**Hand-over after the visit to the rehabilitation clinic**

The clinic treats people who are relearning to walk after a stroke or spinal injury. Two therapists now move the legs by hand and tire within minutes. They want a gait rehabilitation trainer: a treadmill with overhead body-weight support and two powered leg orthoses that move hip and knee.

**Patients**
- Up to 135 kg, 1.50 to 1.85 m tall, 350 to 470 mm across the hips.
- Hip motion from 20° back to 40° forward; knee motion to 65°.
- Walking at up to 3.2 km/h on a belt at least 450 mm wide.
- Up to 70 kg of weight relief while walking, following 100 mm of rise and fall.
- The patient arrives in a wheelchair, from behind, and is lifted out of it: 700 mm of lift.
- The patient must not carry the weight of the leg orthoses.

**Room**
- In use, 3.3 m long, 2.1 m wide and 3.0 m high. There is free floor behind the bay.
- No more than 700 kg, standing on the finished floor without anchors.
- A 230 V socket with 1,830 W to spare.

**Safety**
- Hand supports each side, 750 to 950 mm above the belt, each taking 675 N down or 300 N sideways.
- The way in takes 1,350 N wherever someone steps.
- Everything at rest within 0.5 s of an emergency stop.
- After a power cut, one therapist can lower and free the patient.
- Medical electrical safety to IEC 60601-1.

**Duty:** about four hours of walking a day, indoors, wiped down between patients.

**Business:** 60 a year, a premium product. We have our own workshop and the usual subcontractors for castings, mouldings, machining, sheet metal, welding, printing, sewing and electronics.

## Design

**What the patient's body asks for**

By usual body proportions, people of 1.50 to 1.85 m have thighs of about 370 to 455 mm, shanks much the same, and hips 795 to 980 mm above the belt. I make the thigh adjustable from 350 to 470, the shank from 350 to 480, and the hip axis from 760 to 1,075.

There are three main load cases: 135 kg on the rope (1,350 N), the same on deck or step, and a stumble on the hand supports.

**One column behind the shoulder**

A portal astride the treadmill would bend less, but its posts would stand where the leg unit must swing out and where therapists kneel. I put one column at the patient's right rear, with a boom running diagonally to the hips, 910 mm away.

The boom is a folded 5 mm channel of S355, 204 wide and 112 high. At the front of the column head a wire slot takes 30 mm out of its web. There the patient's load gives 1,350 N × 793 mm / 32,000 mm³ = 33 MPa, and the wire that carries the legs adds about 10. Hung 340 mm to the side, it also twists the open channel with 194 N m; that stress is still to be worked out. The spine is a 5 mm folded channel of S235, open to the rear so that the whole weight-support unit slides in on its shelves.

**One rope that hoists and relieves**

Relief by a 70 kg weight stack would add 70 kg of inertia to every step. Springs don't. The rope passes round a moving sheave pulled down by two springs of 2.8 N/mm, and an actuator sets their stretch. With two falls of rope and two springs, the rope carries one spring's force. In the worst position the stretch is 287 mm, so relief is 2.8 × 287 = 800 N, or 82 kg.

The sheave moves 35 mm each way, which gives the patient 140 mm. That changes the rope's pull by 98 N each way, so a ball-screw drive on the sheave evens it out.

For hoisting, a worm-gear winch turns a drum of 44 mm rope radius: 1,350 N × 0.044 m = 59 N m, against 80 rated. The sheave's bracket then stops against the top shelf, so the springs and drive don't carry the patient. The rope breaks at 14 kN, ten times its load.

**Legs that weigh nothing to the patient**

Orthoses, carrier and half the arms come to about 58 kg. They hang on a wire from a steel counterweight of 220 × 50 × 660 mm, which is 57 kg. Two parallel arms of 441 mm keep the pelvic carrier upright. A vertical slide would give a straighter path, but from a frame behind the patient it needs a bracket 440 mm long, and all of that weight moves, where the arms count by half. The price of the arms is that the hip axis moves about 50 mm fore and aft between the shortest and tallest patients.

The arms hang on a gate that turns 180° and parks the legs behind the column. If the wire parts, a hydraulic snubber catches them.

**Hip and knee: screws instead of gearboxes**

A motor on the hip axis is the obvious layout. With 470 mm hips the leg's middle plane stands 320 mm out. Half the leg's width and a 105 mm motor bring that to 454 mm, before any gearbox. The handrail's inner side is at 462.

So the motor lies along the limb. It turns a 16 × 4 ball screw by toothed belt, which pushes a 58 mm lever. A motor torque of 1.27 N m gives about 1,740 N after losses. The smallest effective lever is 45.4 mm at the hip and 43.9 at the knee, so continuous torque is at least 79 and 75 N m. Peaks are limited to 100 and 80 N m. The hip's peak puts 2.2 kN on the rod; its load cell is rated 3 kN and the screw 7 kN.

A heavy patient's leg is about 22 kg, centred 0.41 m below the hip. At 25° of flexion it needs 22 × 9.81 × 0.41 × sin 25° = 37 N m. The orthosis adds perhaps 25. A straight leg held at 40° needs about 95 N m in all: not for long, and too near the peak while the orthosis is a guess. Its moment must be calculated.

The screw moves at 5,000 rpm × 4 mm = 333 mm/s, which is 330°/s at the knee. Swinging through 60° in 0.3 s averages 200°/s.

Thigh bars, side plates and shank heads are 6061 aluminium; the sliding shank bars are stainless steel. There are no brakes on the legs, so therapists can move them with the power off.

**Belt, step and ramp**

The 500 mm belt runs on 70 mm steel rollers over a 22 mm plywood deck on six rubber cushions. With a friction coefficient of 0.25, a 135 kg patient drags 330 N. The drive gives 14 N m / 0.035 m = 400 N.

The step behind the belt is 163 mm high. A ramp of 9° would be only 1.04 m long, but a wheelchair with 135 kg in it, some 155 kg in all, would pull with 240 N and could run back on the helper. At 1:12 it pulls with 126 N. That ramp is 1.96 m long and takes the trainer to about 3.9 m, so its last 0.76 m, which weighs 7.4 kg, lifts off while the patient walks. Two dowels keep this end in place; the floor behind the bay is free for it.

**Hand supports**

Each rail is a 35 × 4 tube of S355. With the reach at its longest, the hand is 535 mm ahead of the sleeve collar: 675 N × 535 / 2,720 mm³ = 133 MPa. A sideways 300 N, 1.06 m from the post, twists it with 318 N m. A 12 mm pin through the 40 mm rod takes that as 7.9 kN in each shear plane, or 70 MPa. The rail head's 10 mm dowel takes the same force at 101 MPa.

**Making sixty a year**

Sixty sets don't repay injection moulds or casting dies.
- Frames are sawn tube and laser-cut plate, welded in jigs.
- Steel covers are laser-cut and folded, so they have straight bends and flat faces.
- Large rounded covers are vacuum-formed ABS, which asks for draft and generous edge radii.
- Shank heads, thigh bars and drive blocks are milled, and the roller pulley and winch drum turned.
- Motors, screws, guides, bearings, actuator and electronics are bought, except for one interlock board of our own.

**Power, cables and stopping**

Mains pass through an isolating transformer. The legs, winch and unloading drive run on 48 V, with a capacitor buffer for the strokes. The legs' amplifiers sit on the gate, which keeps their motor cables short. Only supply, data and stop cables cross the hinge, in a slack loop. At each hip the knee's cable runs in a rubber hose.

On an emergency stop the controller brings belt and legs to rest in 0.25 s, and a safety relay cuts the torque at 0.3 s.

**Assembly and service**

The base and treadmill come first, then the column with its panel, weight support and boom. Gate, arms and pelvic carrier follow, then the legs, built on the bench. Rails, console and harness come last. Three screwed doors in the column's back open on the winch, panel and rope.

**Check against the brief**

- Patient height and hip width: met; the hip pads open from 310 to 530 mm.
- Joint motion: met, −25° to 45° at the hip and 0 to 72° at the knee. A straight leg at 40° can be held only briefly at best, and the heaviest legs at full speed are to be tested.
- Speed and belt width: met; 1,500 rpm × 28/120 × π × 70 mm allows 4.6 km/h, and the belt has 500 mm.
- Relief: met, 82 kg at the worst point, following 140 mm.
- Lift: met, 800 mm at 135 kg, if the moving sheave is first run up to its stop; otherwise up to 140 mm of rope goes into raising it, and the 660 mm left is a miss. The controller must always do this first.
- Orthosis weight: balanced to about 1 kg, to be trimmed on the first unit. Their inertia stays: each step moves 58 + 57 = 115 kg up and down. The force for this passes through the patient, and must be calculated before release.
- Room: met in use, 3.17 × 1.81 × 2.66 m with the ramp's end lifted off. The parked legs need the free floor behind, and reach about 0.5 m further to the right than the trainer in use. That makes 2.3 m; the clinic must say if the floor beside the bay is free.
- Mass: estimated at 550 to 625 kg, below 700; to be weighed.
- No anchors: met in use, as the patient hangs 325 mm inside the feet, and a 300 N push at the grip makes 400 N m against 550 × 9.81 × 0.325 = 1,750. With the legs swung out behind, tipping is to be tested.
- Power: about 1,830 W, with no margin; to be measured. This counts 980 W for the 48 V supply, but the controller allows its motors 1,500; that limit must come down.
- Hand supports: met, at the stresses above. The straight rail stands at 685 to 1,085 mm in steps of 40. The grip rises ahead of it, its middle 100 mm higher, so at 750 mm the hand holds the grip's lower end.
- Way in at 1,350 N: to be tested. The step's front edge spans 710 mm with only 5 mm to the belt. With the full load in the middle of that edge, the rib behind it, 190,000 mm⁴ with its share of the plate, sags 1,350 × 710³ / (48 × 70,000 × 190,000) = 0.8 mm. The rib's twist lowers the edge by 110,000 × 343 / (26,000 × 169,000) × 163 = 1.4 mm, and the plate ahead of the rib bends 0.17 × 1,350 × 133² / 3,350,000 = 1.2 mm. That leaves 1.6 mm, to be measured in the test. The ramp's 4 mm tread has yet to be calculated.
- Stop: 0.25 s by design; to be tested. If the controller fails, the belt drives on to 0.3 s and brakes for at least 2 × 0.1 / 0.89 = 0.22 s: a miss. The delay or the braking resistor must be reduced, and a way found to stop the brakeless legs.
- Power cut: not shown yet. A handwheel lowers the patient, 6 mm a turn, and the legs can be moved by hand; the effort is to be tested.
- Duty: four hours a day is to be tested, and the life of screws and rope calculated. The covers wipe clean. Plain woven vests and straps would have to be washed, so these are of coated fabric and webbing that wipe clean too. The cuffs' straps close by cam buckles instead of hook and loop tape, which holds dirt; how well the buckles grip coated webbing is to be tested.
- IEC 60601-1: to be tested.
- Cost: not costed.

Weak spots, open until the clinic has answered on them:
- The left post must be lifted off before the gate opens.
- Parking the legs takes a pin, a turnbuckle and a hook, in that order.
- Rope and wire are renewed every 500 hours, about every 125 days at this duty.
- The ramp's end is lifted on and off by hand for each patient.

design.py (build123d, millimetres) builds the pieces and their assembly, and ends with product, the parts list, where each made piece names the folder of its shop programs. Its other words: bodies: what moves as one, the first standing still; joins: how the copies of a body hold; joints: a tree, each at 0 in the pose drawn; stops: copies that meet at the end of a range; loops: pins that close a linkage; couples: gears, screws, belts and cables; springs: their two ends; cables: drawn only; order: each copy with the way it comes from, and how far; show: about six seconds of the product at work; bends: pressed aside as the other moves; carries: the load of its use; yearly: how many are made in a year; spec: the ratings, loads, sizes and flows of such a product; drives: what moves each axis; tools: tool points with their payload. Part 1 of 7:

FILE: design.py
"""Gait trainer: a treadmill, a column with body-weight support, and two leg orthoses driven at hip and knee.

x points to the patient's left, -y is the walking direction. The legs' own frames have X forward, Y up and Z across.
"""
import functools
import math

from build123d import *

X, Y, Z = Vector(1, 0, 0), Vector(0, 1, 0), Vector(0, 0, 1)
SIDES = (-1, 1)
LOW = (Align.CENTER, Align.CENTER, Align.MIN)
HIGH = (Align.CENTER, Align.CENTER, Align.MAX)
THREAD_PITCH = {3: 0.5, 4: 0.7, 5: 0.8, 6: 1.0, 8: 1.25, 10: 1.5, 12: 1.75, 16: 2.0}
CLEARANCE = {3: 3.4, 4: 4.5, 5: 5.5, 6: 6.6, 8: 9, 10: 11, 12: 13.5, 16: 17.5}
RIVET_NUT_D, RIVET_NUT_THREAD, WELD_NUT_HOLE = {5: 7, 6: 9, 8: 11}, {5: 5.5, 6: 6.5, 8: 8}, 10.5
LEAD_IN, SEAM_GAP = 0.5, 0.3
BEARING_SEAT = 41.98  # 42 N7, for a 6004

# Base frame
TUBE, TUBE_WALL = 60, 4
FRAME_BOTTOM = 26
FRAME_MID, FRAME_TOP = FRAME_BOTTOM + TUBE / 2, FRAME_BOTTOM + TUBE
RAIL_X, RAIL_FRONT, RAIL_REAR = 325, -1080, 900  # the rails run on under the ramp, so that it stands with the gate open
RAIL_OUT = RAIL_X + TUBE / 2
CROSS_HIGH, CROSS_YS = 40, (-1045, -830, 110, 350, 640)
FOOT_YS, BEAM_FOOT_X, FOOT_PAD, FOOT_PAD_T = (-1000, -60, 865), -100, 40, 10
PAN_T, PAN_SCREW_XS = 8, (-50, 195)
PAN_TOP = FRAME_BOTTOM + CROSS_HIGH + PAN_T

# Treadmill
BELT_WIDTH, BELT_T = 500, 2
ROLLER_D, ROLLER_WALL, ROLLER_Z, ROLLER_YS = 70, 5, 113, (-740, 660)
ROLLER_L, ROLLER_TAPER, ROLLER_CROWN = BELT_WIDTH + 30, 130, 0.4  # each end falls by the crown over the taper, which centres the belt
CAP_FLANGE, DRIVE_FLANGE, DRIVE_PULLEY_D, MOTOR_PULLEY_D = 5, 26, 120, 28
BLOCK_W, BLOCK_L, BLOCK_H, BLOCK_SCREW, TENSION_X = 44, 80, 45, 30, RAIL_X - 14
DECK_T, DECK_FRONT, DECK_REAR, DECK_WIDTH = 22, -650, 570, 700
CUSHION, CUSHION_YS = 40, (-560, -40, 480)
DECK_TOP = FRAME_TOP + CUSHION + DECK_T
BELT_MOTOR = (225, -930, 128)  # its front face
BELT_MOTOR_D = 104
BELT_MOTOR_FEET = [(-x, y) for x in (40, 200) for y in (-64, 64)]
FLYWHEEL_X, FLYWHEEL_D, FLYWHEEL_T, MOTOR_SHAFT_D = 235, 140, 30, 17
RIBS, RIB_PITCH, RIB_DEPTH, RIB_ROOT, RIB_ANGLE, RIB_INSET = 8, 2.34, 2.1, 0.5, 40, 12  # poly-V profile PJ, ISO 9982
MOTOR_SLOT, JACK_AT, JACK_LUG, JACK_SCREW_L = 6, (120, -842), (30, 12, 70), 60  # the motor slides on its feet to tension the belt
TRANSFORMER_AT, TRANSFORMER_D, TRANSFORMER_H, BELT_DRIVE_AT, CONTACTOR_AT, PAN_EARTH = (-165, -1012), 190, 100, (-165, -868), (70, -1060), (-258, -1086)
LIMITER_AT, RESISTOR_AT = (-36, -1083), (30, -826)

# Covers of the base, and the ramp
COVER_T, COVER_TOP, COVER_BOTTOM, COVER_IN, COVER_OUT, COVER_BEVEL = 2, 170, 15, 268, 402, 18
COVER_FRONT, COVER_SEAM, COVER_REAR = -680, 10, 790
FRONT_COVER_YS, REAR_COVER_YS = (-560, -112), (250, 520)
TRIM_X, TRIM_W, REAR_TRIM_T = ROLLER_L / 2, 10, 5
REAR_PLATE_T, REAR_PLATE_TOP, REAR_PLATE_FRONT, REAR_PLATE_YS = 8, 163, 577, (705, 760)  # 5 above the belt
RAMP_T, RAMP_WIDTH, RAMP_ANGLE, RAMP_LENGTH, RAMP_Y, RAMP_RIB_X = 4, 800, 4.76, 1959, 800, 135  # 1:12
RAMP_SPLIT, RAMP_TONGUE = 1200, (40, 12, 390)  # beyond the split the ramp lifts off
RAMP_PINS = [(s * 90, RAMP_SPLIT + 20) for s in SIDES]
REAR_RIB, REAR_RIB_Y = (60, 30, 3), 740
RAMP_SCREWS = [(s * 200, 772) for s in SIDES]
HOOD_WIDTH, HOOD_FRONT, HOOD_TOP, HOOD_WALL, HOOD_SCREW_YS = 832, -1130, 209, 3, (-1040, -850)
HOOD_EDGE, HOOD_GUARD_T, HOOD_GUARD_GAP = 30, 5, 4
PLINTH_REAR, BASE_LOOM_Y, BASE_LOOM_HALF = 730, 300, 30
RAIL_EARTH_Y, FLANGE_EARTH, SKIRT_EARTH = -950, (-116, -36), (-70, 150)  # earth studs

# Column; its frame has X along the boom
COLUMN_AT, COLUMN_TURN = (-754, 509), -34
COLUMN_HALF, COLUMN_R, COLUMN_SEAM, COLUMN_JOINT_Z = 150, 60, 14, 1093
GREY_SCREW_X, GREY_SCREW_ZS, BACK_SCREW_Y = 30, ((232, 640, 1040), (1140, 1433, 2050)), 60
BEAM_Y, BEAM_REAR, SKIRT_SCREW_XS = 100, -128, (-60, 0)
PAD_T, FLANGE_T, FLANGE_XS = 20, 12, (-135, 285)
FLANGE_TOP = FRAME_TOP + PAD_T + FLANGE_T
COLUMN_BOLTS = [(x, s * y) for x, y in ((-85, 70), (45, 70), (160, 100), (250, 100)) for s in SIDES]
COLUMN_DOWELS, PLINTH_SCREWS = [(-105, 0), (250, 0)], [(205, s * 55) for s in SIDES]
SPINE_T, SPINE_X, SPINE_LEG, SPINE_Y, SPINE_TOP, HEAD_T = 5, 110, 190, 123, 2448, 12
WEB, INSIDE = SPINE_X - SPINE_T, SPINE_Y - SPINE_T
LOOM_HOLE = 24
DOORS, DOOR_HALF, DOOR_LAP = {"Winch": (200, 490, 2), "Panel": (522, 1578, 4), "Rope": (1610, 2120, 2)}, 88, 20  # in the column's back: from, to, rows of screws
SCALE_ZS, TRAVEL_ZS, KEY_AT, SOCKET_AT, INLET_Z = (1185, 1530), (1660, 1800), (-17, 1140), (-62, 670), 142
KEY_BLOCK = (30, 40, 45)  # the contacts of a 22 mm switch

# Boom
NOZZLE_X, NOZZLE_HOLE, NOZZLE_SEAT, NOZZLE_ZS, FAIRLEAD_BORE, FAIRLEAD_Z = 910, 25, 36, (34, 48), 24, 41  # the rope hangs through the middle of the fairlead's throat
BOOM_T, BOOM_HALF, BOOM_HIGH, BOOM_XS = 5, 102, 112, (-112, 950)
BOOM_Z = SPINE_TOP + HEAD_T
BOOM_BOLTS = [*[(x, s * 81) for x in (-99, -64) for s in SIDES], (88, -66), (88, 78)]  # the rear four stand close to the walls that they hold down
SHEAVE_PAD = (80, 176, 10)  # welded under the boom, it takes the tip sheave's load to both walls
SEAM_Z, SEAM_ANGLE, BOOM_TIP, BOOM_TOP, BOOM_WALL = 2500, 6, 1075, 2658, 3
KNEE_Z, UNDER_Z, UNDER_ANGLE, UNDER_DEPTH, UNDER_REAR = 2180, 2290, 11, 335, -21
UNDER_DRAFT, UNDER_SCREW_DEPTH = 1.1, 30  # the sides have draft
BOOM_SIDE_SCREWS = [(x, SEAM_Z + x * math.tan(math.radians(SEAM_ANGLE)) - UNDER_SCREW_DEPTH) for x in (450, 840)]
BOOM_TOP_SCREWS = [(230, -55), (760, 60)]
LIGHT_XS, LIGHT_HALF, LIGHT_W, LIGHT_SCREW_XS = (110, 570), 56, 12, (160, 520)
JIB_X, JIB_TIP, JIB_COVER_HALF, JIB_COVER_ZS = 681, 340, 60, (2402, 2553)
JIB_T, JIB_HALF, JIB_DEEP, JIB_YS, JIB_BOLTS = 4, 40, 35, (-80, 330), [(JIB_X + s * 22, y) for s, y in ((-1, -60), (1, -60), (-1, 0), (1, 65))]

# Weight support
ROPE_D, SHEAVE_R, SHEAVE_W, SHEAVE_HIGH, SHEAVE_SCREW = 6, 75, 27, 95, 21  # the sheaves are 30 diameters of the rope's steel
KEEPER_R = SHEAVE_R + 9  # keepers stand 1 off the rims, so that a slack rope stays in its groove
SHEAVE_CHEEK = SHEAVE_HIGH + KEEPER_R + 8
SHEAVE_BAR, SHEAVE_SEAT = (65, 4), 31.94  # the 6201 is pressed into acetal
LIFT_RANGE, PRELOAD_RANGE, UNLOAD_RANGE, ROPE_EXIT = (-250, 550), (-75, 240), (-35, 35), 2385  # the preload plate stays above the key switch
WIRE_D, WIRE_SHEAVE_R, SHEAVE_SPACER, WIRE_AXLE_HIGH = 3, 60, 10, 20  # 40 diameters of the wire
SHEAVE_GAP, WIRE_KEEPER_R = 2 * SHEAVE_SPACER + 10, WIRE_SHEAVE_R + 7.5  # every sheave fills the gap between two cheeks, and so stays on its bearing
SHELF_T, SHELF_ZS, SHELF_REAR, SHELF_SCREW_XS = 12, (500, 1588, 2121), -108, (-66, -12)  # the moving sheave's bracket stops on the top shelf, in line with the rope's pull
UNLOAD_X, SPRING_Y, GUIDE_AT, GUIDE_D = -45, 70, (8, 92), 16
SPRING_PLATE_T, PRELOAD_Z, UNLOAD_PIVOT_Z, UNLOAD_NUT = 20, 1250, 1680, 52
SPRING_D, SPRING_WIRE, SPRING_COILS, SPRING_FREE, SPRING_EYE_Z, SPRING_HOOK_Z = 56, 6, 38, 338, 11, 12.2  # 2.8 N/mm each: up to 890 N of relief
ACTUATOR_SCREWS = [(UNLOAD_X + a * 24, b * 36) for a in SIDES for b in SIDES]
WINCH_ROPE = (-85, 80)
DRUM_R, DRUM_W, DRUM_Z, HARNESS_RAISED = 44, 60, 430, 130  # so many degrees of the drum lift the harness as far as the hips can rise
WINCH_Y, WINCH_SCREWS = WINCH_ROPE[1] - DRUM_R, [(x, y) for x in (0, 30) for y in (4, 68)]
HAND_SHAFT, HAND_WHEEL_X = (WINCH_Y - 40, 350), -COLUMN_HALF - 6  # lowers the patient without power
WEIGHT_SIZE, WEIGHT_ENDS, WEIGHT_Z = (220, 50), (-320, 340), 1810  # 57.5 kg, against 58 of legs, carrier and half the arms
WIRE_Y, WIRE_Z = BOOM_HALF - BOOM_T - WIRE_AXLE_HIGH - WIRE_SHEAVE_R, BOOM_Z + WIRE_AXLE_HIGH + WIRE_SHEAVE_R
WEIGHT_TRAVEL, WEIGHT_RAIL_L, WEIGHT_ASIDE = (-102, 242), 460, 4  # the weight hangs aside, to let a cable pass
WEIGHT_STOP, BUFFER_D, BUFFER_L, BUFFER_Y, BUFFER_Z, BUFFER_OUT = (20, 25, 44), 25, 40, 48, 1460, 14  # it lands on two buffers, by lugs of its own
PANEL_T, PANEL_GAP, PANEL_ZS, PANEL_HALF = 3, 8, (200, 1400), 100
EARTH_STUD = (-86, 280)
PANEL_SCREWS = [(s * 88, z) for s in SIDES for z in (220, 1110, 1385)]
BOARD_SIZE, BOARD_Z, BOARD_HOLES = (130, 90), 1040, [(a * 59, b * 39) for a in SIDES for b in SIDES]
BOARD_TERMINALS = {"supply": (-44, -38), "controller": (-16, -38), "actuator": (12, -38), "column drives": (38, -38), "leg drives": (-38, 38), "belt": (-8, 38), "safety relay": (32, 38)}
CASES = {"Supply 48 V": (140, 290, 41), "Supply 24 V": (159, 97, 30), "Motion controller": (160, 100, 30), "Servo amplifier": (70, 120, 28), "Belt motor drive": (90, 190, 70),
         "Belt contactor": (70, 100, 70), "Bus buffer": (90, 190, 50), "Safety relay": (70, 110, 45), "Inrush limiter": (60, 50, 30), "Braking resistor": (30, 90, 26), "Laptop supply": (60, 50, 16)}
PANEL_UNITS = [("Supply 48 V", 0, 375), ("Servo amplifier", -45, 620), ("Servo amplifier", 45, 620), ("Supply 24 V", 0, 768), ("Motion controller", 0, 905), ("Bus buffer", -50, 1250), ("Safety relay", 40, 1230),
               ("Laptop supply", 40, 1350)]  # the counterweight clears them all, even with its buffers crushed flat

# Hanger and harness
HANGER_Z, HANGER_TURN, HANGER_HALF, HANGER_BAR_D, HANGER_PAD_D, HANGER_REACH = 2035, 8, 230, 25, 42, 110
HANGER_BOSS_D, HANGER_BOSS_L = 22, 48
WEBBING_T, DROP_Y, DROP_W, DROP_LENGTH, HOOK_WIRE, HOOK_LENGTH, EYE_BAR = 2, 76, 16, 90, 8, 72, 5
VEST_HALF, VEST_DEEP, VEST_T, VEST_R, VEST_ZS, VEST_BELT_ZS, STRAP_X = 165, 110, 5, 66, (1240, 1440), (1275, 1335), 72
BUCKLE_L, GROIN_X, GROIN_DROP, GROIN_R, GROIN_BUCKLE, GROIN_PAD_T, GROIN_PAD_W = 50, 45, 240, 90, 130, 10, 70

# Gate and pelvic unit
GATE_X, GATE_Y, GATE_BRACKET_ZS, GATE_BRACKET_T, GATE_ROOT_XS = -650, 1030, (590, 1220), 20, (-80, 10)
GATE_END_T, GATE_OPENS, LATCH_R, GATE_STOP_R = 12, 180, 90, 60  # open, the legs stand behind the column and the ramp is free
GATE_BAR_ZS, GATE_COVER_XS, GATE_COVER_HALF, GATE_SCREW_XS = (700, 1130), (-600, -89), (45, 285), (-540, -150)
RING_AT, RING_D, RING_BORE = (-236, 935), 220, 150
HOUSING_HALF, HOUSING_DEEP, HOUSING_ZS, HOUSING_WALL = 88, 95, (595, 1460), 3
GATE_WEB_YS, GATE_WEB_ZS, AMPLIFIER_ZS = (988, 1084), (775, 1205), (830, 1262)
ARM_PIVOTS, ARM_REACH, ARM_T, ARM_SWING, ARM_STOP_R = ((910, 985), (985, 1390)), (-440, -30), 38.4, (-30, 13), 55  # the hip axis goes from 760 to 1075 above the belt
ARM_HALF, ARM_CABLE_XS, ARM_CLIPS = 30, (14, 5), (115, 240)  # the legs' cables lie on the lower arm
PARK_R, PARK_ANGLE, PARK_STOW = 62, 12.5, (438, 1150)
WIRE_HOOK_L, DAMPER_AT, DAMPER_BODY, DAMPER_EYE, DAMPER_LENGTHS, DAMPER_LEVER, DAMPER_ANGLE = 160, (1052, 1170), 150, 10, (190, 250), 70, 167.5  # the damper catches the legs if their wire parts
POST_Y, POST_T, POST_ZS, POST_SCREW_ZS, BACK_PAD_Z, BACK_PAD_Y = 400, 20, (915, 1625), (940, 1040, 1300, 1370), 1420, 160
PELVIC_Y, PELVIC_Z, PELVIC_STEM_D, PELVIC_STEM_L, PELVIC_RANGE, PELVIC_PITCH = 144, 1078, 20, 220, (-30, 75), 15  # the pad stands 90 to 195 behind the hip axis
PELVIC_PLATE, PELVIC_BELT_Z, PELVIC_BELT_HALF, PELVIC_BELT_FRONT = (-115, 115, -30, 62), 1120, 150, -150
PELVIC_PLATE_T, PELVIC_PAD_T, PELVIC_GUIDE, PELVIC_GUIDE_DROP = 4, 25, (40, 50), 7.5
CROSS_HALF, CROSS_T, CROSS_ZS, WIDTH_RAIL_ZS, WIDTH_SCREW = 335, 12, (1112, 1275), (1133, 1193), (366, 1268)
CROSS_BOLTS = [(s * 10, z) for s in SIDES for z in (1163, 1230)]
SLIDE_T, SLIDE_XS, SLIDE_ZS, CARRIAGE_X, WIDTH_RANGE = 10, (170, 320), (1108, 1222), 215, (-45, 65)
NUT_BRACKET_ZS, END_BRACKET_ZS, WIDTH_LEAD, WIDTH_NUT_SCREW = (1150, 1205), (1165, 1215), 3, 16
GUIDE_HIGH, GUIDE_PITCH, CARRIAGE_L = 30, 60, 77.5  # profile rail size 20
CARRIAGE_HOLES = [(a * 18, b * 16) for a in SIDES for b in SIDES]

# Legs
LEG_X, HIP_Y, HIP_Z, THIGH = 285, -50, 1125, 420
POSE = {"right": (-11, 9), "left": (11, 5)}  # hip and knee flexion
HIP_RANGE, KNEE_RANGE, THIGH_RANGE, SHANK_RANGE, SHANK = (-25, 45), (0, 72), (350, 470), (350, 480), 410
GAP, PLATE_T, HUB_R, HUB_W, BAR_T = 42, 8, 30, 36, 12
OUTER = GAP / 2 + PLATE_T
SPACER_PLAY, ARM_AXLE_FLOAT, DOWEL_D, DOWEL_L = 0.1, 0.4, 4, 16
LEVER, LEVER_R, FORK_W, FORK_ROOT, KNEE_LEVER_ANGLE, PIN_LOCK_Z = 58, 12, 15, 36, 36, 12.5
HIP_TRUNNION, KNEE_TRUNNION = (-241, 18), (64, 234)
TRUNNION_D, TRUNNION_BUSH, TRUNNION_SEAT, TRUNNION_L, TRUNNION_KEEPER = 12, 14, 11.97, 18, 12  # the pins are pressed 9 deep into the drive block
HIP_KEEPER, KNEE_KEEPER, CHEEK_KEEPER = (HIP_TRUNNION[0] + TRUNNION_KEEPER, HIP_TRUNNION[1]), (KNEE_TRUNNION[0] - TRUNNION_KEEPER, KNEE_TRUNNION[1]), (0, -TRUNNION_KEEPER)
READER_R, READER_SCREW = 26, 12
BEAM_END = HIP_Y - (POST_Y - CROSS_T - GUIDE_HIGH - SLIDE_T)
BEAM_LOW, BEAM_HIGH, BEAM_BLOCK = -12, 78, 50
BEAM_BLOCK_SCREWS = [(BEAM_END + 14, 33), (BEAM_END + 37, 12), (BEAM_END + 37, 54)]
BEAM_END_SCREWS = [(h, s * 11) for h in (2, 64) for s in SIDES]
BEAM_DOWELS, GUIDE_DOWEL_HS = [(BEAM_END + 38, h) for h in (-3, 70)], (90, 235)  # they bring the two plates' bores in line
TOP_BAR_US, TOP_BAR_SCREWS = (BEAM_END + BEAM_BLOCK, -110), (-325, -230, -130)
HIP_COVER_SCREWS, HIP_COVER_RIM, HIP_COVER_REAR = [(-256, 42), (-125, 36), (-58, 0)], -31, -313
HIP_GUARD_SCREWS, HIP_GUARD_GAP = [(-325, 20), *HIP_COVER_SCREWS[:2]], 8
THIGH_BAR_L, THIGH_BAR_D, GUIDE_HS, GUIDE_SCREW_HS = 290, 30, (39, 285), (55, 125, 200, 270)
PLUNGER_H, STOP_H, THIGH_CUFF = 250, 205, (-5, 160)
POD_SCREWS, POD_TIES, POD_WALL = [(70, 195), (66, 100)], [(110, 300), (92, 5)], 3
STEM_L, SHANK_BAR, SHANK_BAR_L, SHANK_BAR_TOP, SHANK_LEVER_V, SHANK_COVER_VS = 240, 20, 245, 105, 215, (40, 240)
SHANK_COVER_SCREWS = [(v, s * 14) for v in (50, 140, 230) for s in SIDES]
UPPER_CUFF, LOWER_CUFF_V, CLAMP_SIZE, CLAMP_SCREW = (10, -160), 324, (35, 28, 45), 15
CUFF_SIZES, CUFF_LATERAL, CUFF_W, CUFF_ROD, CUFF_ROD_Y = {"Thigh": (86, 115), "Shank": (66, 180)}, 150, 70, 15, 11.5
LIFTER_SCREWS, LIFTER_RODS, LIFTER_ROD_L, LIFTER_STRAPS = [(10, -92), (10, -118)], [(195, -86), (195, -108)], 195, (75, 180)  # the two lifters pass each other at the narrowest hip width
LIFTER_ROD_D = 12
LIFTER_W, LIFTER_STRAP_L, LIFTER_COIL, LIFTER_EYE, SLING_DEEP = 20, 178, 64, 18, 100

# Shells: corners as (x, y, radius), and crown as (height, inset of the flat top, fullness)
POD_OUTLINE = [(-46, -58, 44), (120, -64, 66), (180, 200, 560), (160, 348, 58), (62, 348, 44), (28, 286, 60), (28, 84, 50), (-46, 40, 44)]
POD_CROWN = (OUTER + 25 + POD_WALL, 34, 3)
HIP_COVER_OUTLINE = [(HIP_COVER_REAR, -94, 48), (-120, -94, 260), (52, -44, 62), (76, 92, 74), (HIP_COVER_REAR, 92, 48)]
HIP_COVER_CROWN = (OUTER + 30 + POD_WALL - HIP_COVER_RIM, 42, 3)

# Screw drive, along Z from its trunnion with the motor toward +Y
DRIVE_BLOCK, DRIVE_FACE, DRIVE_SHOULDER, MOTOR_PLATE_T = (40, 44, 43), -26, -10, 6
DRIVE_BLOCK_SCREWS = [(a * 14.5, b * 16.5) for a in SIDES for b in SIDES]
TRUNNION_FLOOR = OUTER - TRUNNION_L - 1.2  # where a pin's seat runs into the drill's cone, which keeps the pin off the screw
MOTOR_Y, MOTOR_SIZE, MOTOR_LENGTH, MOTOR_PILOT, MOTOR_CIRCLE = 62.5, 60, 105, 50, 70  # 60 mm servo flange
SCREW_D, SCREW_LEAD, SCREW_ENDS, NUT_RANGE = 16, 4, (-57, 129), (17, 87)  # the nut stops on the block and on the screw's end collar, 1 to 3 degrees past each joint's range
NUT_BODY, NUT_NOSE, PUSH_TUBE_L, CELL_L, EYE_L = 30, 12, 101, 16, 35.5  # the rod end, 48 long, is screwed 12.5 into the cell
PULLEY_D, PULLEY_Z = 30.7, -36  # HTD 5M, 20 teeth
MOTOR_SHIFT, MOTOR_BRAKE_L = 1, 35  # the motor slides each way in its plate to tension the belt
NUT_TO_EYE = NUT_BODY + PUSH_TUBE_L + CELL_L + EYE_L

# Handrails
RAIL_POST, POST_PAD_T, POST_D, POST_TOP, SPIGOT_L, POST_FOOT_L = (480, 640), 10, 80, 715, 230, 50
POST_BASE, POST_LIFT = FRAME_TOP + POST_PAD_T, SPIGOT_L + 10
POST_END, POST_KEY_Z, POST_SLOT, POST_SLOT_LEAD = POST_BASE + 12, POST_BASE + 32, 16.04, 3  # the post's two broached slots fit a 16 dowel through the spigot
COLLAR_L, GUIDE_L, ROD_D, ROD_WALL, ROD_ZS, ROD_PITCH = 30, 110, 40, 8, (565, 1230), 40
RAIL_PIN_D, RAIL_PIN_PLAY = 12, 0.08  # through collar and rod, it holds the height and keeps the rod from turning; the mill is too short for a keyway
HEAD_SIZE, HEAD_Z, HEAD_PIN_Z, HANDRAIL_Z, SLEEVE_D, SLEEVE_YS = (80, 100, 120), 1170, 30, 1235, 70, (610, 215)
HANDRAIL_D, HANDRAIL_YS, HANDRAIL_BEND, HANDRAIL_R, HANDRAIL_LEAN, GRIP_REACH, GRIP_L = 35, (420, -215), 41, 90, 48, 389, 320
RAIL_CLAMP_Y, STOP_Y, STOP_BOX, STOP_BOX_ZS = 340, -116, 80, (-40, 55)
HANDRAIL_WALL, SLEEVE_WALL, LOCKING_LEVER_L = 4, 5, 63
STOP_SCREWS, STOP_CLAMP_SCREWS = [(a * 35, b * 35) for a in SIDES for b in SIDES], [(29, s * 18) for s in SIDES]

# Console
TRAY_T = 5
TRAY_BRACKET, TRAY_PIVOT_Y, TRAY_AT, TRAY_TURN, TRAY_TILT, TRAY_SIZE = (-30, 940), -178, (-1092, 244, 1112), 170, 12, (240, 340)


def at(origin=(0, 0, 0), z=Z, x=None):
    """A place whose Z, and X if given, point these ways."""
    z = Vector(z).normalized()
    x = Vector(x) if x is not None else Y if abs(z.X) > 0.9 else X
    return Location(Plane(Vector(origin), x_dir=x - z * x.dot(z), z_dir=z))


def polar(r, angle, about=(0, 0)):
    return about[0] + r * math.cos(math.radians(angle)), about[1] + r * math.sin(math.radians(angle))


def point(frame, *p):
    return (frame * Pos(*p)).position


def way(frame, v):
    return point(frame, *v) - frame.position


def outline(*corners):
    """A face through corners (x, y) or (x, y, radius)."""
    points, edges, ends = [Vector(c[0], c[1]) for c in corners], [], []
    for k, corner in enumerate(corners):
        p, r = points[k], corner[2] if len(corner) > 2 else 0
        a, b = (points[k - 1] - p).normalized(), (points[(k + 1) % len(points)] - p).normalized()
        half = math.radians(a.get_angle(b) / 2)
        ends.append((p + a * (r / math.tan(half)), p + b * (r / math.tan(half))))
        if r:
            edges.append(Edge.make_three_point_arc(ends[k][0], p + (a + b).normalized() * (r / math.sin(half) - r), ends[k][1]))
    edges += [Edge.make_line(ends[k - 1][1], ends[k][0]) for k in range(len(ends)) if (ends[k - 1][1] - ends[k][0]).length > 1e-6]
    face = Face(Wire(edges))
    return face if face.normal_at().Z > 0 else -face


def oblong(x0, x1, y0, y1, r=0):
    return outline((x0, y0, r), (x1, y0, r), (x1, y1, r), (x0, y1, r))


def folded(t, *path):
    """The section of a sheet of thickness t whose middle runs through (x, y) and (x, y, radius)."""
    points, sides = [Vector(c[0], c[1]) for c in path], ([], [])
    runs = [(b - a).normalized() for a, b in zip(points, points[1:])]
    for k, corner in enumerate(path):
        a, b = runs[max(k - 1, 0)], runs[min(k, len(runs) - 1)]
        across = Z.cross(a + b) / (1 + a.dot(b))
        for side, s in zip(sides, SIDES):
            p = points[k] + across * (s * t / 2)
            side.append((p.X, p.Y, corner[2] - s * math.copysign(t / 2, a.cross(b).Z) if len(corner) > 2 else 0))
    return outline(*sides[0], *sides[1][::-1])


def sewn_eye(x, y, r, up, hand):
    """Where a webbing that runs along y turns round a bar at height y, and lies back on itself on the side -hand."""
    far, near = x - 2 * hand * r, x - hand * (WEBBING_T + 0.1)
    return (x, y + up * r, r), (far, y + up * r, r), (far, y - up * 8, 10), (near, y - up * 24, 10), (near, y - up * 54)


def channel(t, half, leg, r):
    """A U whose back lies on y = 0, by its outside sizes and its inside radius."""
    return folded(t, (t / 2 - half, leg), (t / 2 - half, t / 2, r + t / 2), (half - t / 2, t / 2, r + t / 2), (half - t / 2, leg))


def prism(face, z0, z1, mode=Mode.ADD, frame=Location()):
    extrude(face.moved(frame * Pos(0, 0, z0)), amount=z1 - z0, dir=way(frame, Z), mode=mode)


def turn(*profile, mode=Mode.ADD):
    """Revolves corners (radius, z) about Z."""
    revolve(outline(*profile).moved(Location(Plane.XZ)), axis=Axis.Z, mode=mode)


def rod(d, z0, z1, mode=Mode.ADD, frame=Location()):
    with Locations(frame * Pos(0, 0, z0)):
        Cylinder(d / 2, z1 - z0, align=LOW, mode=mode)


def hexagon(flats, z0, z1, mode=Mode.ADD):
    prism(outline(*[polar(flats / math.sqrt(3), 60 * k) for k in range(6)]), z0, z1, mode)


def box_tube(w, h, wall, z0, z1):
    prism(oblong(-w / 2, w / 2, -h / 2, h / 2, 2 * wall), z0, z1)
    prism(oblong(wall - w / 2, w / 2 - wall, wall - h / 2, h / 2 - wall, wall), z0, z1, Mode.SUBTRACT)


def tube(d, wall, z0, z1):
    rod(d, z0, z1)
    rod(d - 2 * wall, z0, z1, Mode.SUBTRACT)


def drill(d, spots, side=Z, depth=None):
    """Holes from the face that looks toward 'side'; without a depth they go right through."""
    with Locations(*[at(p, side) for p in spots]):
        Cylinder(d / 2, depth or 6000, align=HIGH if depth else Align.CENTER, mode=Mode.SUBTRACT)


def tap(d, spots, side, depth):
    """Blind threads, drilled two pitches deeper."""
    drill(d, spots, side, depth)
    drill(round(d - THREAD_PITCH[d] + 0.01, 1), spots, side, depth + 2 * THREAD_PITCH[d])


def slot(w, a, b, z0=-100, z1=100, frame=Location()):
    a, b = Vector(*a), Vector(*b)
    along = (b - a).normalized() * (w / 2)
    side = Z.cross(along)
    edges = [Edge.make_line(a - side, b - side), Edge.make_three_point_arc(b - side, b + along, b + side), Edge.make_line(b + side, a + side), Edge.make_three_point_arc(a + side, a - along, a - side)]
    prism(Face(Wire(edges)), z0, z1, Mode.SUBTRACT, frame)


def lead_in(d, spots, z0, z1, size=LEAD_IN):
    """Chamfers both mouths of bores along Z."""
    for z, side in ((z0, -Z), (z1, Z)):
        with Locations(*[at((x, y, z), side) for x, y in spots]):
            Cone(d / 2, d / 2 + size, size, align=HIGH, mode=Mode.SUBTRACT)


def chamfered_rod(d, z0, z1):
    """A rod with a lead-in at each end."""
    turn((0, z0), (d / 2 - LEAD_IN, z0), (d / 2, z0 + LEAD_IN), (d / 2, z1 - LEAD_IN), (d / 2 - LEAD_IN, z1), (0, z1))


def seat(d, depth, origin, side):
    """A bore with a lead-in."""
    section = outline((0, 0), (d / 2 + LEAD_IN, 0), (d / 2, -LEAD_IN), (d / 2, -depth), (0, -depth))
    revolve(section.moved(at(origin, side) * Location(Plane.XZ)), axis=Axis(origin, side), mode=Mode.SUBTRACT)


ACROSS_X = at(z=X, x=Y)  # a sketch in (y, z), extruded along x
ACROSS_Y = at(z=-Y, x=X)  # a sketch in (x, z), extruded along -y
COLUMN = Pos(*COLUMN_AT) * Rot(0, 0, COLUMN_TURN)
BOOM = Pos(0, 0, SEAM_Z) * Rot(0, -SEAM_ANGLE, 0)  # in the column's frame; its z = 0 is the seam of the boom's covers


def pillow(corners, crown, wall=0.0):
    """A half shell's body on z = 0: the outline, drawn in by a full curve to a flat top. With a wall, the room inside, which runs on below the rim."""
    height, inset, fullness = crown
    edge, spots, draft = outline(*corners).outer_wire(), [k / 48 for k in range(48)], math.tan(math.radians(3))
    rim = [(edge @ t, Z.cross(edge % t)) for t in spots]
    rise = [math.sin(k * math.pi / 800) ** (2 / fullness) for k in range(401)]
    fine = [Vector(draft * height * r + (inset - draft * height) * (1 - max(1 - r ** fullness, 0) ** (1 / fullness)), height * r) for r in rise]
    curve, sections = Wire.make_polygon(fine, close=False), []
    for k in range(-1 if wall else 0, 12):
        p = curve @ (k / 11) if k >= 0 else -(curve @ (1 / 11))
        inward = (curve % (max(k, 0) / 11)).cross(Z) if k < 11 else -Y
        p += inward * wall
        sections.append(Wire([Edge.make_spline([q + n * p.X + Z * p.Y for q, n in rim], periodic=True, parameters=[*spots, 1])]))
    return Solid.make_loft(sections)


def trim_rim():
    """Leaves a gap to the shell that lies against this one."""
    split(bisect_by=Plane.XY.offset(SEAM_GAP))


def tray(w, h, corner, depth, edge, wall=0.0, draft=3):
    """A formed tray's body on z = 0, with draft and a round top edge. With a wall, the room inside, which runs on below the rim."""
    below = 10 * bool(wall)
    grow = below * math.tan(math.radians(draft)) - wall
    foot = oblong(-w / 2 - grow, w / 2 + grow, -h / 2 - grow, h / 2 + grow, corner + grow).moved(Pos(0, 0, -below))
    body = Solid.extrude_taper(foot, Z * (depth - wall + below), draft)
    return body.fillet(edge - wall, body.edges().group_by(Axis.Z)[-1])


# ---------------------------------------------------------------- Standard parts

def shank(d, length):
    turn((0, 0), (d / 2, 0), (d / 2, 0.12 * d - length), (0.38 * d, -length), (0, -length))


def make_cap_screw(d, length):
    head, key = {3: (5.5, 2.5), 4: (7, 3), 5: (8.5, 4), 6: (10, 5), 8: (13, 6), 10: (16, 8), 12: (18, 10), 16: (24, 14)}[d]
    with BuildPart() as screw:
        shank(d, length)
        turn((0, 0), (head / 2, 0), (head / 2, 0.9 * d), (head / 2 - 0.08 * d, d), (0, d))
        hexagon(key, 0.45 * d, d, Mode.SUBTRACT)
    return screw.part


def make_button_screw(d, length):
    head, key = {4: (7.6, 2.5), 5: (9.5, 3), 6: (10.5, 4), 8: (14, 5)}[d]
    with BuildPart() as screw:
        shank(d, length)
        turn((0, 0), (head / 2, 0), (head / 2, 0.08 * d), (0.4 * head, 0.38 * d, 0.8 * d), (0.22 * head, 0.55 * d), (0, 0.55 * d))
        hexagon(key, 0.2 * d, d, Mode.SUBTRACT)
    return screw.part


def make_countersunk_screw(d, length):
    with BuildPart() as screw:
        shank(d, length)
        turn((0, 0), (1.12 * d, 0), (d / 2, -0.62 * d), (0, -0.62 * d))
        hexagon({5: 3, 8: 5}[d], -0.4 * d, 0, Mode.SUBTRACT)
    return screw.part


def make_set_screw(d, length):
    with BuildPart() as screw:
        turn((0, 0), (d / 2, 0), (d / 2, 0.1 * d - length), (0.4 * d, -length), (0, -length))
        hexagon(d / 2, -0.39 * min(d, length), 0, Mode.SUBTRACT)
    return screw.part


def make_standoff(length):
    with BuildPart() as standoff:
        hexagon(8, 0, length)
        shank(5, 6)
        drill(5, [(0, 0, length)], Z, min(length - 1, 10))
    return standoff.part


def make_rivet_nut(d, length):
    """As set, with its sunk head flush with z = 0; the bulge behind the wall is left off"""
    with BuildPart() as part:
        tube(RIVET_NUT_D[d], (RIVET_NUT_D[d] - d) / 2, -length, 0)
        drill(d + 0.6, [(0, 0, 0)], Z, length - RIVET_NUT_THREAD[d])
    return part.part


def make_dowel(d, length):
    with BuildPart() as dowel:
        turn((0, 0), (d / 2 - 0.4, 0), (d / 2, 1.2), (d / 2, length - 1.2), (d / 2 - 0.4, length), (0, length))
    return dowel.part


def nut(d, flats, high):
    hexagon(flats, 0, high)
    turn((0, 0), (flats / 2, 0), (flats * 0.6, 0.1 * flats), (flats * 0.6, high - 0.1 * flats), (flats / 2, high), (0, high), mode=Mode.INTERSECT)
    drill(d, [(0, 0)])


def make_jack_screw():
    with BuildPart() as screw:
        shank(8, JACK_SCREW_L)
        hexagon(13, 0, 5.3)
    return screw.part


def make_jack_nut():
    with BuildPart() as part:
        nut(8, 13, 6.8)
    return part.part


def make_screw_lock_nut():
    with BuildPart() as part:
        nut(12, 18, 6)
    return part.part


def make_keeper_nut():
    with BuildPart() as part:
        nut(6, 10, 5.2)
        turn((3, 5.2), (4.7, 5.2), (4, 7), (3, 7))
    return part.part


def make_keeper_sleeve():
    with BuildPart() as part:
        tube(8, 0.9, -SHEAVE_SPACER - 5, SHEAVE_SPACER + 5)
    return part.part


def make_weld_nut():
    with BuildPart() as part:
        hexagon(14, 0, 6.5)
        rod(WELD_NUT_HOLE - 0.1, -0.75, 0)
        drill(8, [(0, 0)])
    return part.part


def make_stop_nut():
    with BuildPart() as part:
        nut(12, 18, 10.8)
        turn((6, 10.8), (8.4, 10.8), (7.2, 14.4), (6, 14.4))
    return part.part


BEARINGS = {"6004": (20, 42, 12), "6201": (12, 32, 10), "7001": (12, 28, 8)}


def make_inner_ring(code):
    d, outside, width = BEARINGS[code]
    with BuildPart() as ring:
        tube(d + 0.32 * (outside - d), 0.16 * (outside - d), 0, width)
    return ring.part


def make_outer_ring(code):
    d, outside, width = BEARINGS[code]
    seal, land = d / 2 + 0.16 * (outside - d) + 0.1, outside / 2 - 0.16 * (outside - d)
    with BuildPart() as ring:
        turn((seal, 0.4), (land, 0.4), (land, 0), (outside / 2, 0, 0.3), (outside / 2, width, 0.3), (land, width), (land, width - 0.4), (seal, width - 0.4))
    return ring.part


def flanged_bush(bore, outside, flange, length):
    """The flange, as thick as the wall, lies on z = 0; the length includes it."""
    t = round((outside - bore) / 2, 1)
    turn((bore / 2 + 0.02, t), (flange / 2, t), (flange / 2, 0), (outside / 2, 0), (outside / 2, t + 0.5 - length), (outside / 2 - 0.3, t - length), (bore / 2 + 0.02, t - length))


def make_small_bush():
    with BuildPart() as bush:
        flanged_bush(8, 10, 15, 7.5)
    return bush.part


def make_guide_bush():
    with BuildPart() as bush:
        flanged_bush(GUIDE_D + 0.04, 18, 24, 17)
    return bush.part


def make_pivot_bush():
    with BuildPart() as bush:
        flanged_bush(20.04, 23, 30, 11.5)
    return bush.part


def make_trunnion_bush():
    with BuildPart() as bush:
        flanged_bush(TRUNNION_D, TRUNNION_BUSH, 20, 9)
    return bush.part


def make_trunnion_washer():
    with BuildPart() as washer:
        tube(15, 4.85, 0, 1.2)
    return washer.part


def make_gate_shim():
    with BuildPart() as shim:
        tube(28, 3.9, 0, 1)
    return shim.part


def make_levelling_foot():
    with BuildPart() as foot:
        turn((0, 0), (28, 0), (28, 4), (10, 9), (5, 9), (5, 45), (0, 45))
        hexagon(17, 9, 14)
    return foot.part


def make_deck_cushion():
    with BuildPart() as cushion:
        rod(CUSHION, 0, CUSHION)
        shank(8, 23)
        drill(8, [(0, 0, CUSHION)], Z, 10)
    return cushion.part


def lever_handle(size):
    for x, z, w, h in ((0, 14, 4.3, 3.5), (14, 17, 3.8, 3), (29, 24, 4.5, 3), (45, 27, 4.8, 2.8)):
        yield Face(Wire.make_ellipse(w * size, h * size, Plane((x * size, 0, z * size), x_dir=Y, z_dir=X)))


def lever_screw(d, length, size):
    loft(list(lever_handle(size)))
    turn((0, 0), (5 * size, 0), (5 * size, 4 * size), (7 * size, 4 * size), (6.2 * size, 20 * size, 1), (0, 20 * size))
    shank(d, length)


def make_clamping_lever():
    with BuildPart() as lever:
        lever_screw(6, 16, 1)
    return lever.part


def make_locking_lever():
    with BuildPart() as lever:
        lever_screw(10, LOCKING_LEVER_L, 1.4)
    return lever.part


PLUNGERS = {"Index": (12, 22, 14, 6, 7.5, 25), "Heavy": (16, 26, 19, 10, 10.5, 31)}  # thread and its length, flats, pin, travel, knob


def plunger_body(d, length, flats, pin, *_):
    rod(d, 0, length)
    hexagon(flats, length, length + 5)
    rod(d - 1, length + 5, length + 10)
    drill(pin + 0.05, [(0, 0)])


def plunger_pin(d, length, flats, pin, travel, knob):
    r, tip, top = pin / 2 - 0.02, 0.5 - travel, length + 10
    turn((0, tip), (r - 0.5, tip), (r, tip + 0.7), (r, top), (d / 2 + 1, top), (d / 2 + 1, top + 7), (knob / 2, top + 10), (knob / 2, top + 16, 3), (0, top + 17))


def make_index_plunger_body():
    with BuildPart() as body:
        plunger_body(*PLUNGERS["Index"])
    return body.part


def make_index_plunger_pin():
    with BuildPart() as pin:
        plunger_pin(*PLUNGERS["Index"])
    return pin.part


def make_heavy_plunger_body():
    with BuildPart() as body:
        plunger_body(*PLUNGERS["Heavy"])
    return body.part


def make_heavy_plunger_pin():
    with BuildPart() as pin:
        plunger_pin(*PLUNGERS["Heavy"])
    return pin.part


def make_plunger_spacer(size, wall):
    """Takes up the thread that stands out of the wall, so that the plunger's hexagon can be tightened on it."""
    d, length, *_ = PLUNGERS[size]
    with BuildPart() as spacer:
        tube(d + 6, 2.9, 0, length - wall)
    return spacer.part


def make_star_knob():
    with BuildPart() as knob:
        turn((0, 0), (9, 0), (9, 12), (19, 14), (19, 26, 3), (0, 26))
        drill(10, [polar(21, 60 * k) for k in range(6)])
        shank(8, 35)
    return knob.part


def make_eye_bolt():
    with BuildPart() as bolt:
        rod(20, 0, 6)
        with Locations(at((0, 0, 18), Y)):
            Torus(14, 4)
        shank(8, 13)
    return bolt.part


def make_lock_pin(d, grip, play):
    r, tip = (d - play) / 2, -grip - 9.6
    with BuildPart() as pin:
        turn((0, tip), (r - 1.5, tip), (r, tip + 1.6), (r, 0), (d / 2 + 2, 0), (d / 2 + 2, 2.5), (4, 2.5), (4, 21.5), (0, 21.5))
        prism(oblong(-20, 20, -7.5, 7.5, 7), 2.5, 17.5)
    return pin.part


def make_wire_hook():
    """Hangs in an eye whose ring passes along X through the origin. Its nose comes out of the eye only when the turnbuckle above it has let the wire go slack."""
    with BuildPart() as hook:
        with BuildLine() as path:
            Line((0, 7, 4), (0, 7, 0.5))
            ThreePointArc((0, 7, 0.5), (0, 0, -6.5), (0, -7, 0.5))
            Line((0, -7, 0.5), (0, -7, 24))
        sweep(Face(Wire.make_circle(2.5, Plane((0, 7, 4)))), path.wire())
        turn((0, 20), (10, 20), (10, 28), (3, 32), (3, 40), (8, 42), (8, 122), (3, 124), (3, WIRE_HOOK_L), (0, WIRE_HOOK_L))
        for z in (35, 124):
            hexagon(10, z, z + 5)
    return hook.part


def make_cable_clip():
    with BuildPart() as clip:
        prism(oblong(-8, 8, -19.5, 19.5, 2), 0, 8)
        drill(8.1, [(0, s * y, 5.2) for s in SIDES for y in ARM_CABLE_XS], X)
    return clip.part


def make_knob_washer():
    with BuildPart() as washer:
        tube(24, 7.8, 0, 2)
    return washer.part


def make_spring_eye():
    with BuildPart() as bolt:
        rod(20, -6, 6, frame=Pos(0, 0, SPRING_EYE_Z) * ACROSS_X)
        rod(10, 0, SPRING_EYE_Z)
        shank(10, 40 - SPRING_EYE_Z)
        drill(10, [(0, 0, SPRING_EYE_Z)], X)
    return bolt.part


def make_spring_eye_nut():
    with BuildPart() as part:
        nut(10, 16, 8.4)
    return part.part


def guide_holes(length):
    count = int((length - 20) // GUIDE_PITCH)
    return [(k - count / 2) * GUIDE_PITCH for k in range(count + 1)]


GUIDE_RAIL_L = 280
RAIL_SECTION = [(-10, 0), (10, 0), (10, 6), (7.3, 9), (7.3, 11), (10, 14), (10, 17.5), (-10, 17.5), (-10, 14), (-7.3, 11), (-7.3, 9), (-10, 6)]


def make_profile_rail(length=GUIDE_RAIL_L):
    with BuildPart() as rail:
        prism(outline(*RAIL_SECTION), -length / 2, length / 2, frame=ACROSS_X)
        drill(6, [(x, 0) for x in guide_holes(length)])
        drill(9.5, [(x, 0, 17.5) for x in guide_holes(length)], Z, 8.5)
    return rail.part


def make_carriage():
    with BuildPart() as carriage:
        prism(oblong(-22, 22, 4.6, GUIDE_HIGH), -25.25, 25.25, frame=ACROSS_X)
        prism(oblong(-21.5, 21.5, 4.6, GUIDE_HIGH - 1, 2), -CARRIAGE_L / 2, CARRIAGE_L / 2, frame=ACROSS_X)
        prism(outline(*[(y + math.copysign(0.05, y), z + 0.05) for y, z in RAIL_SECTION]), -50, 50, Mode.SUBTRACT, ACROSS_X)
        drill(5, [(x, y, GUIDE_HIGH) for x, y in CARRIAGE_HOLES], Z, 7)
    return carriage.part


def loop_round(r0, r1, centres, t, width):
    """An endless belt on wheels of radius r0 at the origin and r1 at (centres, 0)."""
    lean = math.degrees(math.acos((r0 - r1) / centres))
    for grow, mode in ((t, Mode.ADD), (0, Mode.SUBTRACT)):
        a, b = [polar(r0 + grow, k) for k in (lean, 180, -lean)], [polar(r1 + grow, k, (centres, 0)) for k in (-lean, 0, lean)]
        edges = [Edge.make_three_point_arc(*a), Edge.make_line(a[2], b[0]), Edge.make_three_point_arc(*b), Edge.make_line(b[2], a[0])]
        prism(Face(Wire(edges)), -width / 2, width / 2, mode)


def make_running_belt():
    with BuildPart() as belt:
        loop_round(ROLLER_D / 2, ROLLER_D / 2, ROLLER_YS[1] - ROLLER_YS[0], BELT_T, BELT_WIDTH)
    return belt.part


DRIVE_BELT_WAY = Vector(0, BELT_MOTOR[1] - ROLLER_YS[0], BELT_MOTOR[2] - ROLLER_Z)


def make_roller_drive_belt():
    with BuildPart() as belt:
        loop_round(DRIVE_PULLEY_D / 2, MOTOR_PULLEY_D / 2, DRIVE_BELT_WAY.length, 2, RIBS * RIB_PITCH)  # its back; the ribs that lie in the grooves are left off
    return belt.part


def make_toothed_belt():
    with BuildPart() as belt:
        loop_round(PULLEY_D / 2, PULLEY_D / 2, MOTOR_Y, 1.7, 9)
    return belt.part


def toothed_pulley(bore, flange):
    """The hub stands on z = 0, the teeth lie above it."""
    rod(PULLEY_D, 9, 20)
    drill(3, [(*polar(PULLEY_D / 2 - 0.6, 18 * k), 20) for k in range(20)], Z, 11)
    rod(bore + 12, 0, 8)
    for z in (8, 20):
        rod(flange, z, z + 1)
    drill(bore, [(0, 0)])
    drill(4, [(bore / 2 + 6, 0, 4)], X, 7.5)


def make_screw_pulley():
    with BuildPart() as pulley:
        toothed_pulley(10, 36)
    return pulley.part


def make_motor_pulley():
    with BuildPart() as pulley:
        toothed_pulley(14, PULLEY_D - 3.6)  # no flanges: the belt slips on over its end
    return pulley.part


MOTOR_HOLES = [polar(MOTOR_CIRCLE / 2, 45 + 90 * k) for k in range(4)]


def make_servo_motor(length=MOTOR_LENGTH):
    """The flange's face lies on z = 0, the shaft points to -Z."""
    half = MOTOR_SIZE / 2
    with BuildPart() as motor:
        prism(oblong(-half, half, -half, half, 4), 0, length - 25)
        prism(oblong(1 - half, half - 1, 1 - half, half - 1, 12), length - 25, length)  # encoder
        for x, y in MOTOR_HOLES:
            prism(oblong(x - 5.5 - 6 * (x < 0), x + 5.5 + 6 * (x > 0), y - 5.5 - 6 * (y < 0), y + 5.5 + 6 * (y > 0), 4), 6, length, Mode.SUBTRACT)
        rod(MOTOR_PILOT, -3, 0)
        rod(14, length, length + 8)  # socket for the power and encoder plug
        drill(5.5, MOTOR_HOLES)
        drill(14.1, [(0, 0, -3)], -Z, 60)
    return motor.part


def make_servo_rotor():
    with BuildPart() as rotor:
        turn((0, -30), (6.5, -30), (7, -29.5), (7, 56.9), (0, 56.9))
        prism(oblong(6.5, 8, -6, 6), -30, -8, Mode.SUBTRACT)
    return rotor.part


def make_ball_screw():
    low, high = SCREW_ENDS
    with BuildPart() as screw:
        turn((0, low), (4.5, low), (5, low + 0.5), (5, PULLEY_Z), (6, PULLEY_Z), (6, DRIVE_SHOULDER), (SCREW_D / 2, DRIVE_SHOULDER), (SCREW_D / 2, high), (10, high), (10, high + 2.5), (9.5, high + 3), (0, high + 3))
        prism(oblong(4.5, 6, -5, 5), low, PULLEY_Z - 1, Mode.SUBTRACT)
    return screw.part


def make_ball_nut():
    with BuildPart() as part:
        turn((SCREW_D / 2 + 0.1, 0), (15.5, 0), (16, 0.5), (16, NUT_BODY), (13, NUT_BODY), (13, NUT_BODY + NUT_NOSE - 1), (12, NUT_BODY + NUT_NOSE), (SCREW_D / 2 + 0.1, NUT_BODY + NUT_NOSE))
    return part.part


def make_load_cell():
    with BuildPart() as cell:
        turn((0, 0), (13, 0, 0.5), (13, CELL_L, 0.5), (0, CELL_L))
        shank(10, 11)
        drill(10, [(0, 0, CELL_L)], Z, 13)
    return cell.part


def make_rod_eye():
    """ISO 12240-4, series K; the origin lies on its stud, in the load cell's face."""
    centre = at((0, 0, EYE_L), X)
    with BuildPart() as eye:
        rod(28, -5.25, 5.25, frame=centre)
        rod(12.9, -7, 7, frame=centre)
        rod(10, 0, EYE_L - 7)
        shank(10, 48 - EYE_L)
        drill(10.04, [(0, 0, EYE_L)], X)
    return eye.part


def make_jam_nut():
    with BuildPart() as part:
        nut(10, 16, 5)
    return part.part

def make_encoder_ring():
    with BuildPart() as ring:
        tube(2 * READER_R + 6, 6, 0, 2)
    return ring.part


def make_encoder_reader():
    with BuildPart() as reader:
        prism(oblong(-7, 7, -17, 17, 3), 0, 4)
        prism(oblong(-7, 7, -7.5, 7.5, 2), 4, 10)
        rod(10, -PLATE_T - 0.6, 0)
        drill(CLEARANCE[3], [(0, s * READER_SCREW) for s in SIDES])
    return reader.part


def make_belt_motor():
    """The shaft points to +X from the origin."""
    foot = BELT_MOTOR[2] - PAN_TOP
    with BuildPart() as motor:
        rod(BELT_MOTOR_D, -250, 0, frame=ACROSS_X)
        rod(80, -275, -250, frame=ACROSS_X)  # brush gear and tachometer
        prism(oblong(-215, -25, -82, 82, 6), -foot, 6 - foot)
        prism(oblong(-200, -40, -30, 30), 6 - foot, -30)
        for x, y in BELT_MOTOR_FEET:
            slot(CLEARANCE[8], (x, y - MOTOR_SLOT), (x, y + MOTOR_SLOT), -foot, 6 - foot)
        drill(MOTOR_SHAFT_D + 0.1, [(0, 0, 0)], X, 150)
    return motor.part


def make_belt_motor_shaft():
    with BuildPart() as shaft:
        rod(MOTOR_SHAFT_D, -149.9, 64, frame=ACROSS_X)
        prism(oblong(12, 40, -6, 6), MOTOR_SHAFT_D / 2 - 1, 10, Mode.SUBTRACT)
    return shaft.part


def make_winch_motor():
    """Hangs from z = 0; its shaft points to -X."""
    drop = DRUM_Z - SHELF_ZS[0]
    with BuildPart() as motor:
        prism(oblong(-45, 45, -48, 48, 8), -120, 0)
        rod(96, -50, 48, frame=at((0, 0, drop), X))
        rod(80, -290, -120, frame=Pos(0, -40))  # motor and brake
        rod(60, -120, -20, frame=Pos(0, -40))  # worm
        hand = at((0, HAND_SHAFT[0] - WINCH_Y, HAND_SHAFT[1] - SHELF_ZS[0]), -X)
        rod(26, 0, 130, frame=hand)
        rod(12.1, 50, 130, Mode.SUBTRACT, hand)
        drill(8, [(x, y - WINCH_Y, 0) for x, y in WINCH_SCREWS], Z, 16)
        drill(25.1, [(-50, 0, drop)], -X, 90)
    return motor.part


def make_winch_shaft():
    with BuildPart() as shaft:
        rod(25, -39.9, 115)
        slot(8, (0, 64), (0, 106), 8.5, 14, ACROSS_X)
    return shaft.part


def make_winch_hand_shaft():
    with BuildPart() as shaft:
        rod(12, 50.1, -HAND_WHEEL_X)
        rod(8, -HAND_WHEEL_X, 21 - HAND_WHEEL_X)
        prism(oblong(3.5, 5, -4, 4), 2 - HAND_WHEEL_X, 21 - HAND_WHEEL_X, Mode.SUBTRACT)
    return shaft.part


def make_drum_key():
    with BuildPart() as key:
        prism(oblong(-4, 4, 60, 110, 4), 8.5, 15.5, frame=ACROSS_X)
    return key.part


def make_preload_actuator():
    with BuildPart() as actuator:
        prism(oblong(-32, 32, -44, 44, 6), 0, 8)
        prism(oblong(-95, 26, -26, 26, 24), 8, 70)
        rod(46, 70, 550)
        rod(48, 70, 220, frame=Pos(-68, 0))
        drill(CLEARANCE[6], [(x - UNLOAD_X, y) for x, y in ACTUATOR_SCREWS])
        drill(26.1, [(0, 0, 550)], Z, 480)
    return actuator.part


def make_preload_ram():
    with BuildPart() as ram:
        rod(26, -515, 0)
        drill(10, [(0, 0, 0)], Z, 20)
    return ram.part


def make_rope_load_pin():
    """The tip sheave's axle, which measures the rope's force."""
    with BuildPart() as pin:
        shank(12, 55)
        hexagon(19, 0, 14)
        rod(10, 14, 24)
    return pin.part


def make_weight_buffer():
    with BuildPart() as part:
        turn((0, 0), (BUFFER_D / 2, 0), (BUFFER_D / 2, BUFFER_L, 3), (0, BUFFER_L))
        shank(6, 16)
    return part.part


def damper_eye():
    rod(20, -DAMPER_EYE / 2, DAMPER_EYE / 2, frame=ACROSS_X)
    drill(10.04, [(0, 0, 0)], X)


def make_fall_damper():
    """Stands on its eye, along Z."""
    with BuildPart() as body:
        rod(10, 6, 16)
        turn((0, 16), (14, 16, 2), (14, DAMPER_BODY, 2), (0, DAMPER_BODY))
        damper_eye()
        drill(8.1, [(0, 0, DAMPER_BODY)], Z, DAMPER_BODY - 20)
    return body.part


def make_fall_damper_rod():
    with BuildPart() as part:
        rod(8, -DAMPER_BODY, -6)
        damper_eye()
    return part.part


def make_damper_spacer():
    with BuildPart() as spacer:
        tube(16, 2.9, 0, 15.5)
    return spacer.part


def case_screws(name):
    """A wide unit has its ears at opposite corners, where a driver passes the winch and the actuator."""
    w, h, _ = CASES[name]
    return [(-s * (w / 2 - 15) * (w > 100), s * (h / 2 + 7)) for s in SIDES]


def make_case(name):
    """An electronics unit on its two ears, with a terminal strip at each end, and cooling slots."""
    w, h, deep = CASES[name]
    with BuildPart() as case:
        prism(oblong(-w / 2, w / 2, -h / 2, h / 2, 2), 0, deep)
        for s, (x, y) in zip(SIDES, case_screws(name)):
            prism(oblong(x - 13, x + 13, y - s * 12, y + s * 6, 3), 0, 2)
            prism(oblong(8 - w / 2, w / 2 - 8, s * h / 2, s * (h / 2 - 14)), deep - 10, deep, Mode.SUBTRACT)
            drill(4, [(u, s * (h / 2 - 7), deep - 10) for u in range(-20, 21, 8)], Z, 5)
        for k in range(-3, 4) if h > 60 else ():
            slot(3, (k * w / 9, 26 - h / 2), (k * w / 9, h / 2 - 26), deep - 2, deep)
        drill(CLEARANCE[5], case_screws(name))
    return case.part


def make_braking_resistor():
    """Wire-wound, in a ribbed aluminium case."""
    w, h, deep = CASES["Braking resistor"]
    with BuildPart() as resistor:
        prism(oblong(-w / 2, w / 2, -h / 2, h / 2), 0, deep)
        prism(oblong(-w / 2, w / 2, -h / 2 - 13, h / 2 + 13, 3), 0, 2)
        for x in (-8, 0, 8):
            slot(3, (x, -h), (x, h), deep - 4, deep)
        drill(CLEARANCE[5], case_screws("Braking resistor"))
    return resistor.part


def make_edge_guard():
    """A rubber channel round the loom's notch, in a cover that lies about z = 0."""
    top, t = FRAME_TOP + 4, COVER_T / 2
    with BuildPart() as guard:
        for grow, z0, z1, mode in ((6, -t - 1.5, t + 1.5, Mode.ADD), (7, -t, t, Mode.SUBTRACT), (0, -t, t, Mode.ADD), (-2, -5, 5, Mode.SUBTRACT)):
            half = BASE_LOOM_HALF + grow
            prism(outline((-half, COVER_BOTTOM), (half, COVER_BOTTOM), (half, top + grow, 4 + grow), (-half, top + grow, 4 + grow)), z0, z1, mode)
    return guard.part


def make_isolating_transformer():
    with BuildPart() as transformer:
        turn((4.5, 0), (TRANSFORMER_D / 2, 0, 16), (TRANSFORMER_D / 2, TRANSFORMER_H, 16), (4.5, TRANSFORMER_H))
    return transformer.part


def make_mains_inlet():
    with BuildPart() as inlet:
        prism(oblong(-29, 29, -16, 16, 2), 0, 3)
        prism(oblong(-23.5, 23.5, -13.5, 13.5), -28, 0)
        prism(oblong(-24.2, 24.2, -5, 5), -6, -COVER_T - 0.05)  # snap catches
        prism(outline((-21, -12), (-6, -12), (-2, -7), (-2, 7), (-6, 12), (-21, 12)), -14, 3, Mode.SUBTRACT)  # IEC 60320 C14
        prism(oblong(9, 21, -9, 9, 1), 3, 7)  # rocker
    return inlet.part


def make_key_switch():
    with BuildPart() as switch:
        turn((0, -16), (11, -16), (11, 0), (19, 0), (19, 5), (14, 11), (0, 11))
        prism(oblong(-1, 1, -6, 6), 5, 11, Mode.SUBTRACT)
    return switch.part


def make_key_contact_block():
    """Behind the cover, whose face is z = 0."""
    w, h, deep = KEY_BLOCK
    with BuildPart() as block:
        prism(oblong(-w / 2, w / 2, -h / 2, h / 2, 2), -deep, -COVER_T)
        drill(22, [(0, 0, -COVER_T)], Z, 16)
        drill(4, [(k * w / 3, s * 12, -deep) for k in (-1, 0, 1) for s in SIDES], -Z, 6)
    return block.part


def make_cord_socket():
    with BuildPart() as socket:
        turn((3.2, -34), (8, -34), (8, 0), (12, 0), (12, 4), (8, 6), (8, 22), (3.2, 22))
    return socket.part
